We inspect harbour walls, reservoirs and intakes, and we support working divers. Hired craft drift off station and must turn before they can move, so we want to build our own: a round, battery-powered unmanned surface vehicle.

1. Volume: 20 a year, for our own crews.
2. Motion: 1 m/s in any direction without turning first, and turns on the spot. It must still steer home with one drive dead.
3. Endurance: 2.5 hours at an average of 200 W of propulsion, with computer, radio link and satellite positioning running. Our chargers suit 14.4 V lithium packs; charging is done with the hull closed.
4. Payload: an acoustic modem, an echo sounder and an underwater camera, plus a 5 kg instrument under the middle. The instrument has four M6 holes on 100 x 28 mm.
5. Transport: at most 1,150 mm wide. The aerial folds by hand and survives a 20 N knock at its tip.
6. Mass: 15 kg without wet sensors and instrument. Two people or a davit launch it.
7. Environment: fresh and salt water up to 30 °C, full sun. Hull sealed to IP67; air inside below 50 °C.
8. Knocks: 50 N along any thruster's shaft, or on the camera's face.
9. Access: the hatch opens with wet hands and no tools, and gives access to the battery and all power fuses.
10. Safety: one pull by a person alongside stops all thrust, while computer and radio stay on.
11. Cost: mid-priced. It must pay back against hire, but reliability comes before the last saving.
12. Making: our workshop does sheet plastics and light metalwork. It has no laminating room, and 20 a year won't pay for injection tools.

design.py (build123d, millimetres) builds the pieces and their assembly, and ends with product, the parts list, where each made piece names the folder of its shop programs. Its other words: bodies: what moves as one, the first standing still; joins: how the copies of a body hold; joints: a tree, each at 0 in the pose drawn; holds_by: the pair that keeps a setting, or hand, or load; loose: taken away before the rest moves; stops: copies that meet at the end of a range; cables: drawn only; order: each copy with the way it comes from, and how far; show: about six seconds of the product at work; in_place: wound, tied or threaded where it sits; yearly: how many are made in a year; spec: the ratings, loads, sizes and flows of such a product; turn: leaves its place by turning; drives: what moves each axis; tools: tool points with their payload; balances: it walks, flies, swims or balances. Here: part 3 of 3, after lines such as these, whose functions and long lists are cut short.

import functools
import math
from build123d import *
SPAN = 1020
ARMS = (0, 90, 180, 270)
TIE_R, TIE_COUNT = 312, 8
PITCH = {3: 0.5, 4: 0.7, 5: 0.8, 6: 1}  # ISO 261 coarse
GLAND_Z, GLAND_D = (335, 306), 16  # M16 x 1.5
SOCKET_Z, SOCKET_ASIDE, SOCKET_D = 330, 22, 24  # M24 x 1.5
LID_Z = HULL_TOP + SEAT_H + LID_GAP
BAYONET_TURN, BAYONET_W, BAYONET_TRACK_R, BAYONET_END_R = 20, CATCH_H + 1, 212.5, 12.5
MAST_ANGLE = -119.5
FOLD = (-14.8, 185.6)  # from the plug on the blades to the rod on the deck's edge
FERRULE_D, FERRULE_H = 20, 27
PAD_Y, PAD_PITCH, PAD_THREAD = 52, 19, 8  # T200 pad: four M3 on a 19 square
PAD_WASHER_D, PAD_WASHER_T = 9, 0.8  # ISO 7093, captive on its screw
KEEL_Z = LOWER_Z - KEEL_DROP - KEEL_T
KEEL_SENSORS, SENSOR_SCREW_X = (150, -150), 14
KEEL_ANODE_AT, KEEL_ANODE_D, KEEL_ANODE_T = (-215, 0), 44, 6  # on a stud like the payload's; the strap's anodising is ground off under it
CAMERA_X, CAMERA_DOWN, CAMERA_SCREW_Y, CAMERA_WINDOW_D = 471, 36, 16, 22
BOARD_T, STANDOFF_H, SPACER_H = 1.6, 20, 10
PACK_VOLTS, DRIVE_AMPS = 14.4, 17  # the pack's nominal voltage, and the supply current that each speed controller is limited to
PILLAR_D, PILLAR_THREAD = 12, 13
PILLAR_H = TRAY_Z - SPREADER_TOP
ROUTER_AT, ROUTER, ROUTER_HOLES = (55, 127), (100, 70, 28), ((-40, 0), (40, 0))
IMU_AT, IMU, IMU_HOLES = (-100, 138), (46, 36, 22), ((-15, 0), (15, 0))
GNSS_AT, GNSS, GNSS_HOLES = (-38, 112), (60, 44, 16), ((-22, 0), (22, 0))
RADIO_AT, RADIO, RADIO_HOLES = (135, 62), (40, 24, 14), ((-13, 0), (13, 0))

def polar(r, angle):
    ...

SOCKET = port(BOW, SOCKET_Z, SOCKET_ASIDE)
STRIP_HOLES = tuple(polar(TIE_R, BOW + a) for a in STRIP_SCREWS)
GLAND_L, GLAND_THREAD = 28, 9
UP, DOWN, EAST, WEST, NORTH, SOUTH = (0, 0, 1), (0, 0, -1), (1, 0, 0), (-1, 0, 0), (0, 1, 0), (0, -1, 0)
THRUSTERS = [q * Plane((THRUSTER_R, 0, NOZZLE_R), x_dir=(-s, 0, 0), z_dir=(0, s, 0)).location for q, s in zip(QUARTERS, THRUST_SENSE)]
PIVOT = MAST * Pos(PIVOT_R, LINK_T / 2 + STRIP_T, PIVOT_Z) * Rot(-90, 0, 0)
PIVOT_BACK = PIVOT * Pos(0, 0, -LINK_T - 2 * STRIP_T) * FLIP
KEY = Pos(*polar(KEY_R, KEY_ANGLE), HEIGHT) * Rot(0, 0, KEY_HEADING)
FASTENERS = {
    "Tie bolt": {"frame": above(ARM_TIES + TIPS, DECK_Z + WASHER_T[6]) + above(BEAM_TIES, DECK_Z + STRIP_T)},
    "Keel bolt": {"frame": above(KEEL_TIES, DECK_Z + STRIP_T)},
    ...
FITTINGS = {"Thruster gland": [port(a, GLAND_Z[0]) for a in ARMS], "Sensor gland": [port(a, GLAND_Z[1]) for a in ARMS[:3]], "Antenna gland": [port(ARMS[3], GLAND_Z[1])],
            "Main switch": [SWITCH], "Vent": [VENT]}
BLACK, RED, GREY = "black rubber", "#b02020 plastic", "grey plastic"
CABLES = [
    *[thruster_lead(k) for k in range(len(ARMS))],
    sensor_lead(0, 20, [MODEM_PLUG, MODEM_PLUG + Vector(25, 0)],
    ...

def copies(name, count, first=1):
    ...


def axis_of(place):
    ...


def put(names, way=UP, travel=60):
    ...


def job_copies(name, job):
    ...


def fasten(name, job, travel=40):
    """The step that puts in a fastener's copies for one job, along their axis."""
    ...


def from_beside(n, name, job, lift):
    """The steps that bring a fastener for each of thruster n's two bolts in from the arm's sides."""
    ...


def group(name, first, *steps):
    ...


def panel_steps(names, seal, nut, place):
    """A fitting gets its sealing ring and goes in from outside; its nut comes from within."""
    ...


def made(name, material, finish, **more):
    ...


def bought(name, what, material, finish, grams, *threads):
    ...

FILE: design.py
def thread(male, d, start, end, pitch=None):
    return {"male": male, "d": d, "pitch": pitch or PITCH[d], "from": list(start), "to": list(end)}


def floor_threads(holes, d=3, depth=6):
    return [thread(False, d, (*p, 0), (*p, depth)) for p in holes]


def panel_thread(d, length):
    return thread(True, d, (0, 0, 0), (0, 0, -length), 1.5)


def rotor(n):
    return [f"{p}-{n}" for p in ("Rotor shaft", "Rotor base", "Magnet ring", "Shaft collar", "Collar screw")] + copies("Hub screw", 2, 2 * n - 1) \
        + [f"{'Right' if n % 2 else 'Left'} propeller-{(n + 1) // 2}"]


def thruster(n):
    return [f"{p}-{n}" for p in ("Nozzle", "Tail cone", "Motor base", "Nose cone", "Stator", "Winding")] + copies("Sleeve bearing", 2, 2 * n - 1) \
        + copies("Strut screw", 4, 4 * n - 3) + copies("Nose screw", 2, 2 * n - 1) + rotor(n)


def thrust(*senses):
    return {f"propeller {n}": 720 * sense * (1 if n % 2 else -1) for n, sense in zip(FOUR, senses)}


FOUR = (1, 2, 3, 4)
T200 = "T200 thruster, flooded brushless motor 7 to 20 V, 200 W"
WIFI = "2.4 GHz rod antenna with N socket"
N_PLUG = "solderless clamp N plug with boot"
CHARGE = "IP68 charging socket, 2 female contacts 12 A, keyed, with sealing cap"
A4, STEEL, DARK = "stainless steel 316", "stainless steel", "black plastic"
CARBON, DECK_BLACK, ANODISED = "#232326 paint", "#1d1e21 plastic", "aluminium"
FLOOR_STUDS = [copy for name, jobs in FASTENERS.items() if "floor" in jobs for copy in job_copies(name, "floor")]
PANEL_FITTINGS = [(f"{name}-{k + 1}", place) for name, places in FITTINGS.items() for k, place in enumerate(places)]

product = {
    "name": "H2Omni-X omnidirectional surface vehicle",
    "yearly": 20,
    "pieces": {
        **made("Upper hull", "ASA", CARBON), **made("Lower hull", "ASA", CARBON),
        **made("Deck", "HDPE", DECK_BLACK), **made("Lower deck", "HDPE", DECK_BLACK),
        **made("Float", "foam", "#d8913a plastic"),  # rigid closed-cell PVC, not a soft foam
        **made("Float tube", A4, STEEL), **made("Bracket sleeve", A4, STEEL),
        **made("Post", "acetal (POM)", DARK), **made("Tie tube", A4, STEEL),
        **made("Deck strip", A4, STEEL), **made("Antenna foot", A4, STEEL), **made("Antenna blade", A4, STEEL),
        **made("Antenna link", "acetal (POM)", DARK), **made("Antenna clamp", "aluminium 6061-T6", ANODISED),
        **made("Hatch seat", "ASA", "white plastic"), **made("Lid rim", "ASA", "white plastic"), **made("Lid panel", "PC", "#5b5f63 plastic"), **made("Hatch seal", "foam", BLACK),
        **made("Lid frame", "ASA", DARK), **made("Slip washer", "PTFE", "white plastic"),
        **made("Stop key", "aluminium 6061-T6", ANODISED), **made("Key tab", "PET", "#e8dfc4 plastic", flexible=True), **made("Keeper", "stainless steel 430", STEEL),
        **made("Thruster bracket", "HDPE", DECK_BLACK),
        **made("Keel strap", "aluminium 5052-H32", ANODISED), **made("Camera bracket", A4, STEEL),
        **made("Cradle", "ABS", GREY), **made("Battery strap", "aluminium 5052-H32", ANODISED), **made("Battery pad", "foam", BLACK),
        **made("Pillar", "aluminium 6061-T6", ANODISED, threads=[thread(False, 5, (0, 0, 0), (0, 0, PILLAR_THREAD)), thread(False, 5, (0, 0, PILLAR_H), (0, 0, PILLAR_H - PILLAR_THREAD))]),
        **made("Heat spreader", "aluminium 5052-H32", ANODISED), **made("Tray", "ABS", "#c9ccd0 plastic"), **made("Reed tower", "PA12", "white plastic"),
        **made("Power board", "FR4", "green plastic"), **made("Controller board", "FR4", "green plastic"),
        **bought("Nozzle", T200, "PC", DARK, 120, *[thread(False, 3, (i * PAD_PITCH / 2, PAD_Y, k * PAD_PITCH / 2), (i * PAD_PITCH / 2, PAD_Y - PAD_THREAD, k * PAD_PITCH / 2)) for i in (-1, 1) for k in (-1, 1)]),
        **bought("Tail cone", T200, "PC", DARK, 10), **bought("Motor base", T200, "PC", DARK, 40), **bought("Nose cone", T200, "PC", DARK, 16),
        **bought("Stator", T200, "electrical steel M270-35A", "steel", 34), **bought("Winding", T200, "copper", "copper", 20),
        **bought("Sleeve bearing", T200, "acetal (POM)", "#d9c98a plastic", 0.3), **bought("Rotor shaft", T200, A4, STEEL, 8),
        **bought("Rotor base", T200, "aluminium 6061-T6", ANODISED, 13), **bought("Magnet ring", T200, "mild steel S235", "blackened steel", 50),
        **bought("Shaft collar", T200, A4, STEEL, 3), **bought("Collar screw", T200, A4, STEEL, 0.1), **bought("Strut screw", T200, A4, STEEL, 0.7),
        **bought("Nose screw", T200, A4, STEEL, 1), **bought("Hub screw", T200, A4, STEEL, 0.6),
        **bought("Right propeller", T200, "PC", "#4f8fe0 plastic", 18), **bought("Left propeller", T200, "PC", "#4f8fe0 plastic", 18),
        **bought("Lifting eye", "eye bolt M6x100, A4", A4, STEEL, 37, thread(True, 6, (0, 0, -60), (0, 0, -100))),
        **bought("Thruster gland", "IP68 cable gland M16x1.5 for 5 to 7", "PA6", DARK, 9, panel_thread(GLAND_D, GLAND_THREAD)),
        **bought("Sensor gland", "IP68 cable gland M16x1.5 for 7 to 10", "PA6", DARK, 8, panel_thread(GLAND_D, GLAND_THREAD)),
        **bought("Antenna gland", "IP68 cable gland M16x1.5 for 3 to 5", "PA6", DARK, 10, panel_thread(GLAND_D, GLAND_THREAD)),
        **bought("Gland seal", "flat sealing ring M16", "rubber NBR", BLACK, 0.15), **bought("Socket seal", "flat sealing ring M24", "rubber NBR", BLACK, 0.4),
        **bought("Gland nut", "panel nut M16x1.5", "PA6", DARK, 1, thread(False, GLAND_D, (0, 0, 0), (0, 0, 5), 1.5)),
        **bought("Main switch", "IP68 latching push switch 24 V 10 A, M16", A4, STEEL, 20, panel_thread(GLAND_D, 12)),
        **bought("Vent", "membrane vent M16x1.5", "PA6", DARK, 4, panel_thread(GLAND_D, GLAND_THREAD)),
        **bought("Charging socket", CHARGE, "PA6", "#3c3c40 plastic", 28, panel_thread(SOCKET_D, 11)), **bought("Socket cap", CHARGE, "PA6", "#4a4a4f plastic", 10),
        **bought("Socket nut", "panel nut M24x1.5", "PA6", DARK, 3, thread(False, SOCKET_D, (0, 0, 0), (0, 0, 6), 1.5)),
        **bought("Antenna", WIFI, "PBT-GF30", "white plastic", 32), **bought("Antenna ferrule", WIFI, "brass C360", "chrome", 70, thread(True, 16, (0, 0, -FERRULE_H), (0, 0, -FERRULE_H - 9), 1.058)), **bought("Antenna cap", WIFI, "PVC", DARK, 6),
        **bought("Antenna plug", N_PLUG, "brass C360", "chrome", 24, thread(False, 16, (0, 0, 0), (0, 0, -8), 1.058)), **bought("Plug boot", N_PLUG, "PVC", DARK, 1),
        **bought("Acoustic modem", "miniature acoustic modem 9 to 24 V, 2 W, open-ended lead", "acetal (POM)", DARK, 200, *floor_threads(((-SENSOR_SCREW_X, 0), (SENSOR_SCREW_X, 0)), 4, -9)),
        **bought("Echo sounder", "echo sounder 115 kHz, USB 5 V 0.5 W, open-ended lead", "acetal (POM)", DARK, 130, *floor_threads(((-SENSOR_SCREW_X, 0), (SENSOR_SCREW_X, 0)), 4, -9)),
        **bought("Camera", "underwater camera, USB 5 V 1 W, open-ended lead", "acetal (POM)", DARK, 80, *floor_threads(((-CAMERA_SCREW_Y, 0), (CAMERA_SCREW_Y, 0)), 3, -8)),
        **bought("Keel anode", f"disc anode {KEEL_ANODE_D} x {KEEL_ANODE_T} with 6.6 hole, Al-Zn-In alloy", "aluminium 6061-T6", "aluminium", 24),  # cast anode alloy, not 6061
        **bought("Battery", "lithium-ion battery 14.4 V 50 Ah, 4S10P, with 100 A protection board, thermistor and keyed socket", "ABS", "#303236 plastic", 3300),
        **bought("Speed controller", f"reversible speed controller 7 to 26 V, 30 A, potted, with XT60 plug, current output and a supply current limit set to {DRIVE_AMPS} A", "aluminium 6061-T6", "blue paint", 38),
        **bought("Contactor", "contactor 100 A, coil 9 to 18 V, 3 W", "PA6", DARK, 110), **bought("Main fuse", "MIDI fuse 100 A in its holder", "PA6", RED, 40),
        **bought("Regulator", "DC converter 9 to 18 V in, 19 V 3 A out", "aluminium 6061-T6", ANODISED, 90),
        **bought("Computer", "mini PC 19 V 25 W, cooled through its flanged base, two USB ports on terminal plugs", "aluminium 6061-T6", "#55585c paint", 520),
        **bought("Router", "wireless router 9 to 30 V, 4 W, with M3 inserts", "ABS", "white plastic", 130, *floor_threads(ROUTER_HOLES)),
        **bought("Inertial unit", "inertial unit with compass, USB 5 V 0.5 W", "aluminium 6061-T6", "orange paint", 40, *floor_threads(IMU_HOLES)),
        **bought("Satellite receiver", "GNSS receiver, USB 5 V 0.6 W, with M3 inserts", "ABS", DARK, 35, *floor_threads(GNSS_HOLES)),
        **bought("Satellite antenna", "GNSS patch antenna with M6 stud", "ABS", "white plastic", 70, thread(True, 6, (0, 0, 0), (0, 0, -12))),
        **bought("Radio receiver", "radio control receiver 5 V 0.3 W, with M3 inserts", "ABS", DARK, 14, *floor_threads(RADIO_HOLES)),
        **bought("Reed switch", "reed switch 1 A, normally open, flat case", "ABS", DARK, 4), **bought("Leak probe", "leak probe, self-adhesive", "ABS", "yellow plastic", 3),
        **bought("Wide washer", "penny washer 6.4 x 24 x 1.6, A4", A4, STEEL, 5), **bought("Bracket washer", "large washer 5.3 x 15 x 1.2, ISO 7093, A4", A4, STEEL, 1.5),
        **bought("Spacer", "hexagon spacer M3x10, tapped through", "brass C360", "brass", 1.6, thread(False, 3, (0, 0, 0), (0, 0, SPACER_H))),
        **bought("Panel seam", "bead of polyurethane glazing sealant", "rubber", BLACK, 20),
        **bought("Spreader bond", "layer of elastic, heat-conducting two-part MS polymer adhesive", "rubber", GREY, 105),
        **bought("Pad screw", "socket cap screw M3x20 with captive washer 9 x 0.8, A4", A4, STEEL, 1.8, thread(True, 3, (0, 0, -1.2), (0, 0, PAD_WASHER_T - 20))),
        **bought("Disc spring", "disc spring washer 10 x 4.2 x 0.5, DIN 2093", "stainless spring steel 301", STEEL, 0.25),
        "Key magnet": {"bought": "MAGNET 15x8"},  # epoxy-coated, magnetised along its axis
        "Insert M5": {"bought": "INSERT M5x7"}, "Standoff": {"bought": "STANDOFF M3x20"},
        **{name: {"bought": size, "material": A4, "finish": STEEL} for name, size in {
            "Tie bolt": "ISO4762 M6x100", "Keel bolt": "ISO4762 M6x110", "Post screw": "ISO7380 M6x25", "Mast screw": "ISO7380 M6x20", "Locknut M6": "ISO7040 M6", "Washer M6": "ISO7089 M6",
            "Strip screw": "ISO7380 M5x10", "Bracket bolt": "ISO4762 M5x30", "Screw M5": "ISO4762 M5x16", "Locknut M5": "ISO7040 M5", "Washer M5": "ISO7089 M5",
            "Pivot screw": "ISO7380 M4x25", "Sensor screw": "ISO10642 M4x12", "Locknut M4": "ISO10511 M4", "Washer M4": "ISO7089 M4",
            "Locknut M3": "ISO10511 M3", "Screw M3": "ISO4762 M3x8", "Board screw": "ISO4762 M3x6", "Link screw": "ISO10642 M3x20",
            "Stud M3": "STUD M3x10", "Stud M4": "STUD M4x12", "Pillar stud": "STUD M5x12", "Strap stud": "STUD M5x25", "Payload stud": "STUD M6x20",
            "Tapping screw": "TAPPING 2.9x13"}.items()},
    },
    "bodies": {"hull": ["Lower deck-1"], **{f"rotor {n}": rotor(n) for n in FOUR},
               "rim": ["Lid rim-1"], "key": ["Stop key-1", "Key magnet-1", "Key tab-1"],
               "antenna": ["Antenna link-1", "Antenna clamp-1", "Antenna-1", "Antenna ferrule-1", "Antenna cap-1", "Antenna plug-1", "Plug boot-1",
                           *job_copies("Link screw", "clamp"), *job_copies("Screw M3", "pinch")]},
    "joins": [
        ["Upper hull-1", "Lower hull-1", "glue"], ["Hatch seat-1", "Upper hull-1", "glue"], ["Lid panel-1", "Lid frame-1", "glue"], ["Keeper-1", "Lid panel-1", "glue"],
        ["Key magnet-1", "Stop key-1", "glue"], ["Key tab-1", "Stop key-1", "glue"], *[[pad, "Battery strap-1", "glue"] for pad in copies("Battery pad", 2)],
        ["Hatch seal-1", "Hatch seat-1", "glue"], ["Panel seam-1", "Lid frame-1", "glue"], ["Panel seam-1", "Lid panel-1", "glue"],
        ["Spreader bond-1", "Lower hull-1", "glue"], ["Heat spreader-1", "Spreader bond-1", "glue"], ["Leak probe-1", "Lower hull-1", "glue"],
        *[[tube, f"Float-{n}", "glue"] for n in FOUR for tube in copies("Float tube", 3, 3 * n - 2)],
        *[[sleeve, f"Thruster bracket-{n}", "press"] for n in FOUR for sleeve in copies("Bracket sleeve", 2, 2 * n - 1)],
        *[[name, "Heat spreader-1", "press"] for name in FLOOR_STUDS], *[[name, "Keel strap-1", "press"] for name in job_copies("Payload stud", "keel")],
        *[[blade, "Antenna foot-1", "weld"] for blade in copies("Antenna blade", 2)],  # TIG fillets
        *[[name, "Deck-1", "press"] for name in copies("Insert M5", len(ARMS) * len(STRIP_HOLES))],  # knurled, and melted in
        ["Antenna ferrule-1", "Antenna clamp-1", "clamp"], ["Antenna-1", "Antenna ferrule-1", "glue"], ["Antenna cap-1", "Antenna-1", "glue"],
    ],
    "joints": [
        *[{"name": f"propeller {n}", "type": "hinge", "on": "hull", "moves": f"rotor {n}", "at": list(t.position), "axis": axis_of(t)} for n, t in zip(FOUR, THRUSTERS)],
        {"name": "hatch", "type": "hinge", "on": "hull", "moves": "rim", "at": [0, 0, LID_Z], "axis": UP, "range": [0, BAYONET_TURN], "holds_by": ["Lid rim-1", "Hatch seat-1"]},
        {"name": "stop key", "type": "slide", "on": "hull", "moves": "key", "at": list(KEY.position), "axis": UP, "range": [0, 40], "loose": True},  # its magnet holds it over the keeper
        {"name": "antenna fold", "type": "hinge", "on": "hull", "moves": "antenna", "at": list(PIVOT.position), "axis": axis_of(PIVOT), "range": list(FOLD),
         "holds_by": ["Antenna link-1", "Antenna blade-1"]},
    ],
    "stops": [{"joint": "hatch", "at": end, "between": ["Lid rim-1", "Hatch seat-1"]} for end in (0, BAYONET_TURN)]
             + [{"joint": "antenna fold", "at": FOLD[0], "between": ["Antenna plug-1", "Antenna blade-1"]}, {"joint": "antenna fold", "at": FOLD[1], "between": ["Antenna-1", "Deck-1"]}],
    "drives": [{"joint": f"propeller {n}", "by": [f"Stator-{n}", f"Magnet ring-{n}"], "rated": 0.45, "peak": 0.5, "speed": 18000} for n in FOUR],
    "tools": [{"on": "Keel strap-1", "at": [0, 0, KEEL_Z], "payload_kg": 5}],
    "balances": True,
    "cables": CABLES,
    "order": [
        {"put": ["Lower deck-1"]}, put(copies("Post", 4)), fasten("Washer M6", "post"), fasten("Post screw", "under"),
        group("shell", "Lower hull-1", put("Leak probe-1"), put("Upper hull-1"), put("Hatch seat-1")),
        put("@shell", UP, 120), put(copies("Tie tube", TIE_COUNT)),
        *[step for n in FOUR for step in (group(f"float {n}", f"Float-{n}", put(copies("Float tube", 3, 3 * n - 2), UP, 90)), put(f"@float {n}", UP, 90))],
        put("Deck-1", UP, 130), fasten("Insert M5", "strip"),
        group("mast", "Antenna foot-1", put(copies("Antenna blade", 2))), put("@mast"), put(copies("Deck strip", 3)),
        fasten("Wide washer", "post"), fasten("Post screw", "top"), fasten("Strip screw", "strip"),
        fasten("Washer M6", "deck"), fasten("Tie bolt", "frame", 110), fasten("Keel bolt", "frame", 120), put(copies("Lifting eye", 4), UP, 110),
        group("keel", "Keel strap-1", put(job_copies("Payload stud", "keel")), put(["Acoustic modem-1", "Echo sounder-1"], DOWN), fasten("Sensor screw", "keel"),
              put("Keel anode-1", DOWN), fasten("Washer M6", "anode"), fasten("Locknut M6", "anode")), put("@keel", DOWN),
        put("Camera bracket-1", DOWN), fasten("Washer M6", "under"), fasten("Wide washer", "tip"), fasten("Locknut M6", "frame", 70),
        put("Camera-1", SOUTH), fasten("Screw M3", "camera"),
        *[step for n in FOUR for step in (
            group(f"bracket {n}", f"Thruster bracket-{n}", put(copies("Bracket sleeve", 2, 2 * n - 1))),
            group(f"thruster {n}", thruster(n), put(f"@bracket {n}"), put(copies("Pad screw", 4, 4 * n - 3), UP, 90)), put(f"@thruster {n}", DOWN),
            *from_beside(n, "Bracket washer", "deck", 10), *from_beside(n, "Bracket bolt", "bracket", 32),
            *from_beside(n, "Bracket washer", "bracket", -25), *from_beside(n, "Locknut M5", "bracket", -25))],
        *[step for k, (name, place) in enumerate(PANEL_FITTINGS, 1) for step in panel_steps([name], f"Gland seal-{k}", f"Gland nut-{k}", place)],
        *panel_steps(["Charging socket-1", "Socket cap-1"], "Socket seal-1", "Socket nut-1", SOCKET),
        group("clamp", "Antenna link-1", put("Antenna clamp-1", (*polar(-1, MAST_ANGLE), 0)), fasten("Link screw", "clamp"),
              put(["Antenna-1", "Antenna ferrule-1", "Antenna cap-1"]), fasten("Screw M3", "pinch"), put(["Antenna plug-1", "Plug boot-1"], DOWN)),
        put("@clamp", UP, 80), put("Washer M4-1", axis_of(PIVOT), 20), put("Pivot screw-1", axis_of(PIVOT), 30),
        *[put(name, axis_of(PIVOT_BACK), 20) for name in (*copies("Disc spring", 2), "Locknut M4-1")],
        group("power level", "Heat spreader-1", put(FLOOR_STUDS, DOWN),
              put([*copies("Speed controller", 4), "Contactor-1", "Main fuse-1", "Regulator-1", "Power board-1", "Computer-1"]),
              fasten("Locknut M3", "ears"), fasten("Locknut M4", "computer"), fasten("Board screw", "power"), put(copies("Pillar", 4))),
        {"put": ["Spreader bond-1"], "in_place": "poured"}, put("@power level", UP, 230), group("strap", "Battery strap-1", put(copies("Battery pad", 2), DOWN, 100)),
        put("Cradle-1", UP, 230), put("Battery-1", UP, 230), put("@strap", UP, 220), fasten("Locknut M5", "strap", 220),
        group("upper level", "Tray-1", put(["Router-1", "Inertial unit-1", "Satellite receiver-1", "Radio receiver-1", "Reed tower-1", "Post-5", *copies("Spacer", 4)]),
              fasten("Screw M3", "tray"), fasten("Mast screw", "tray"), fasten("Tapping screw", "foot"),
              put(["Controller board-1", "Satellite antenna-1", "Reed switch-1"]), fasten("Board screw", "controller"), fasten("Tapping screw", "reed")),
        put("@upper level", UP, 100), fasten("Washer M5", "tray", 100), fasten("Screw M5", "tray", 110),
        group("lid", "Lid frame-1", put("Lid panel-1"), {"put": ["Panel seam-1"], "in_place": "poured"}, put("Keeper-1", DOWN), put("Slip washer-1")),
        put("Hatch seal-1", UP, 30), put("@lid", UP, 50),
        {**put("Lid rim-1", UP, 50), "turn": {"at": [0, 0, LID_Z], "axis": UP, "angle": BAYONET_TURN}},
        group("key", "Stop key-1", put("Key magnet-1", DOWN), put("Key tab-1")), put("@key"),
    ],
    "show": [{"move": thrust(1, 1, -1, -1), "seconds": 2, "steady": True}, {"move": thrust(0, 2, 0, -2), "seconds": 2, "steady": True},
             {"move": thrust(1, 1, 1, -3), "seconds": 2, "steady": True}, {"move": {"stop key": 40}, "seconds": 0.7}],
    "spec": {"grams": 15000, "size": [SPAN, SPAN, None], "volts": PACK_VOLTS, "ip": 67,
             "loads": [{"on": "Nozzle-1", "newtons": 50, "way": axis_of(THRUSTERS[0]), "at": list(THRUSTERS[0].position)},
                       {"on": "Keel strap-1", "newtons": 50, "way": DOWN, "at": [0, 0, KEEL_Z]}]},
}
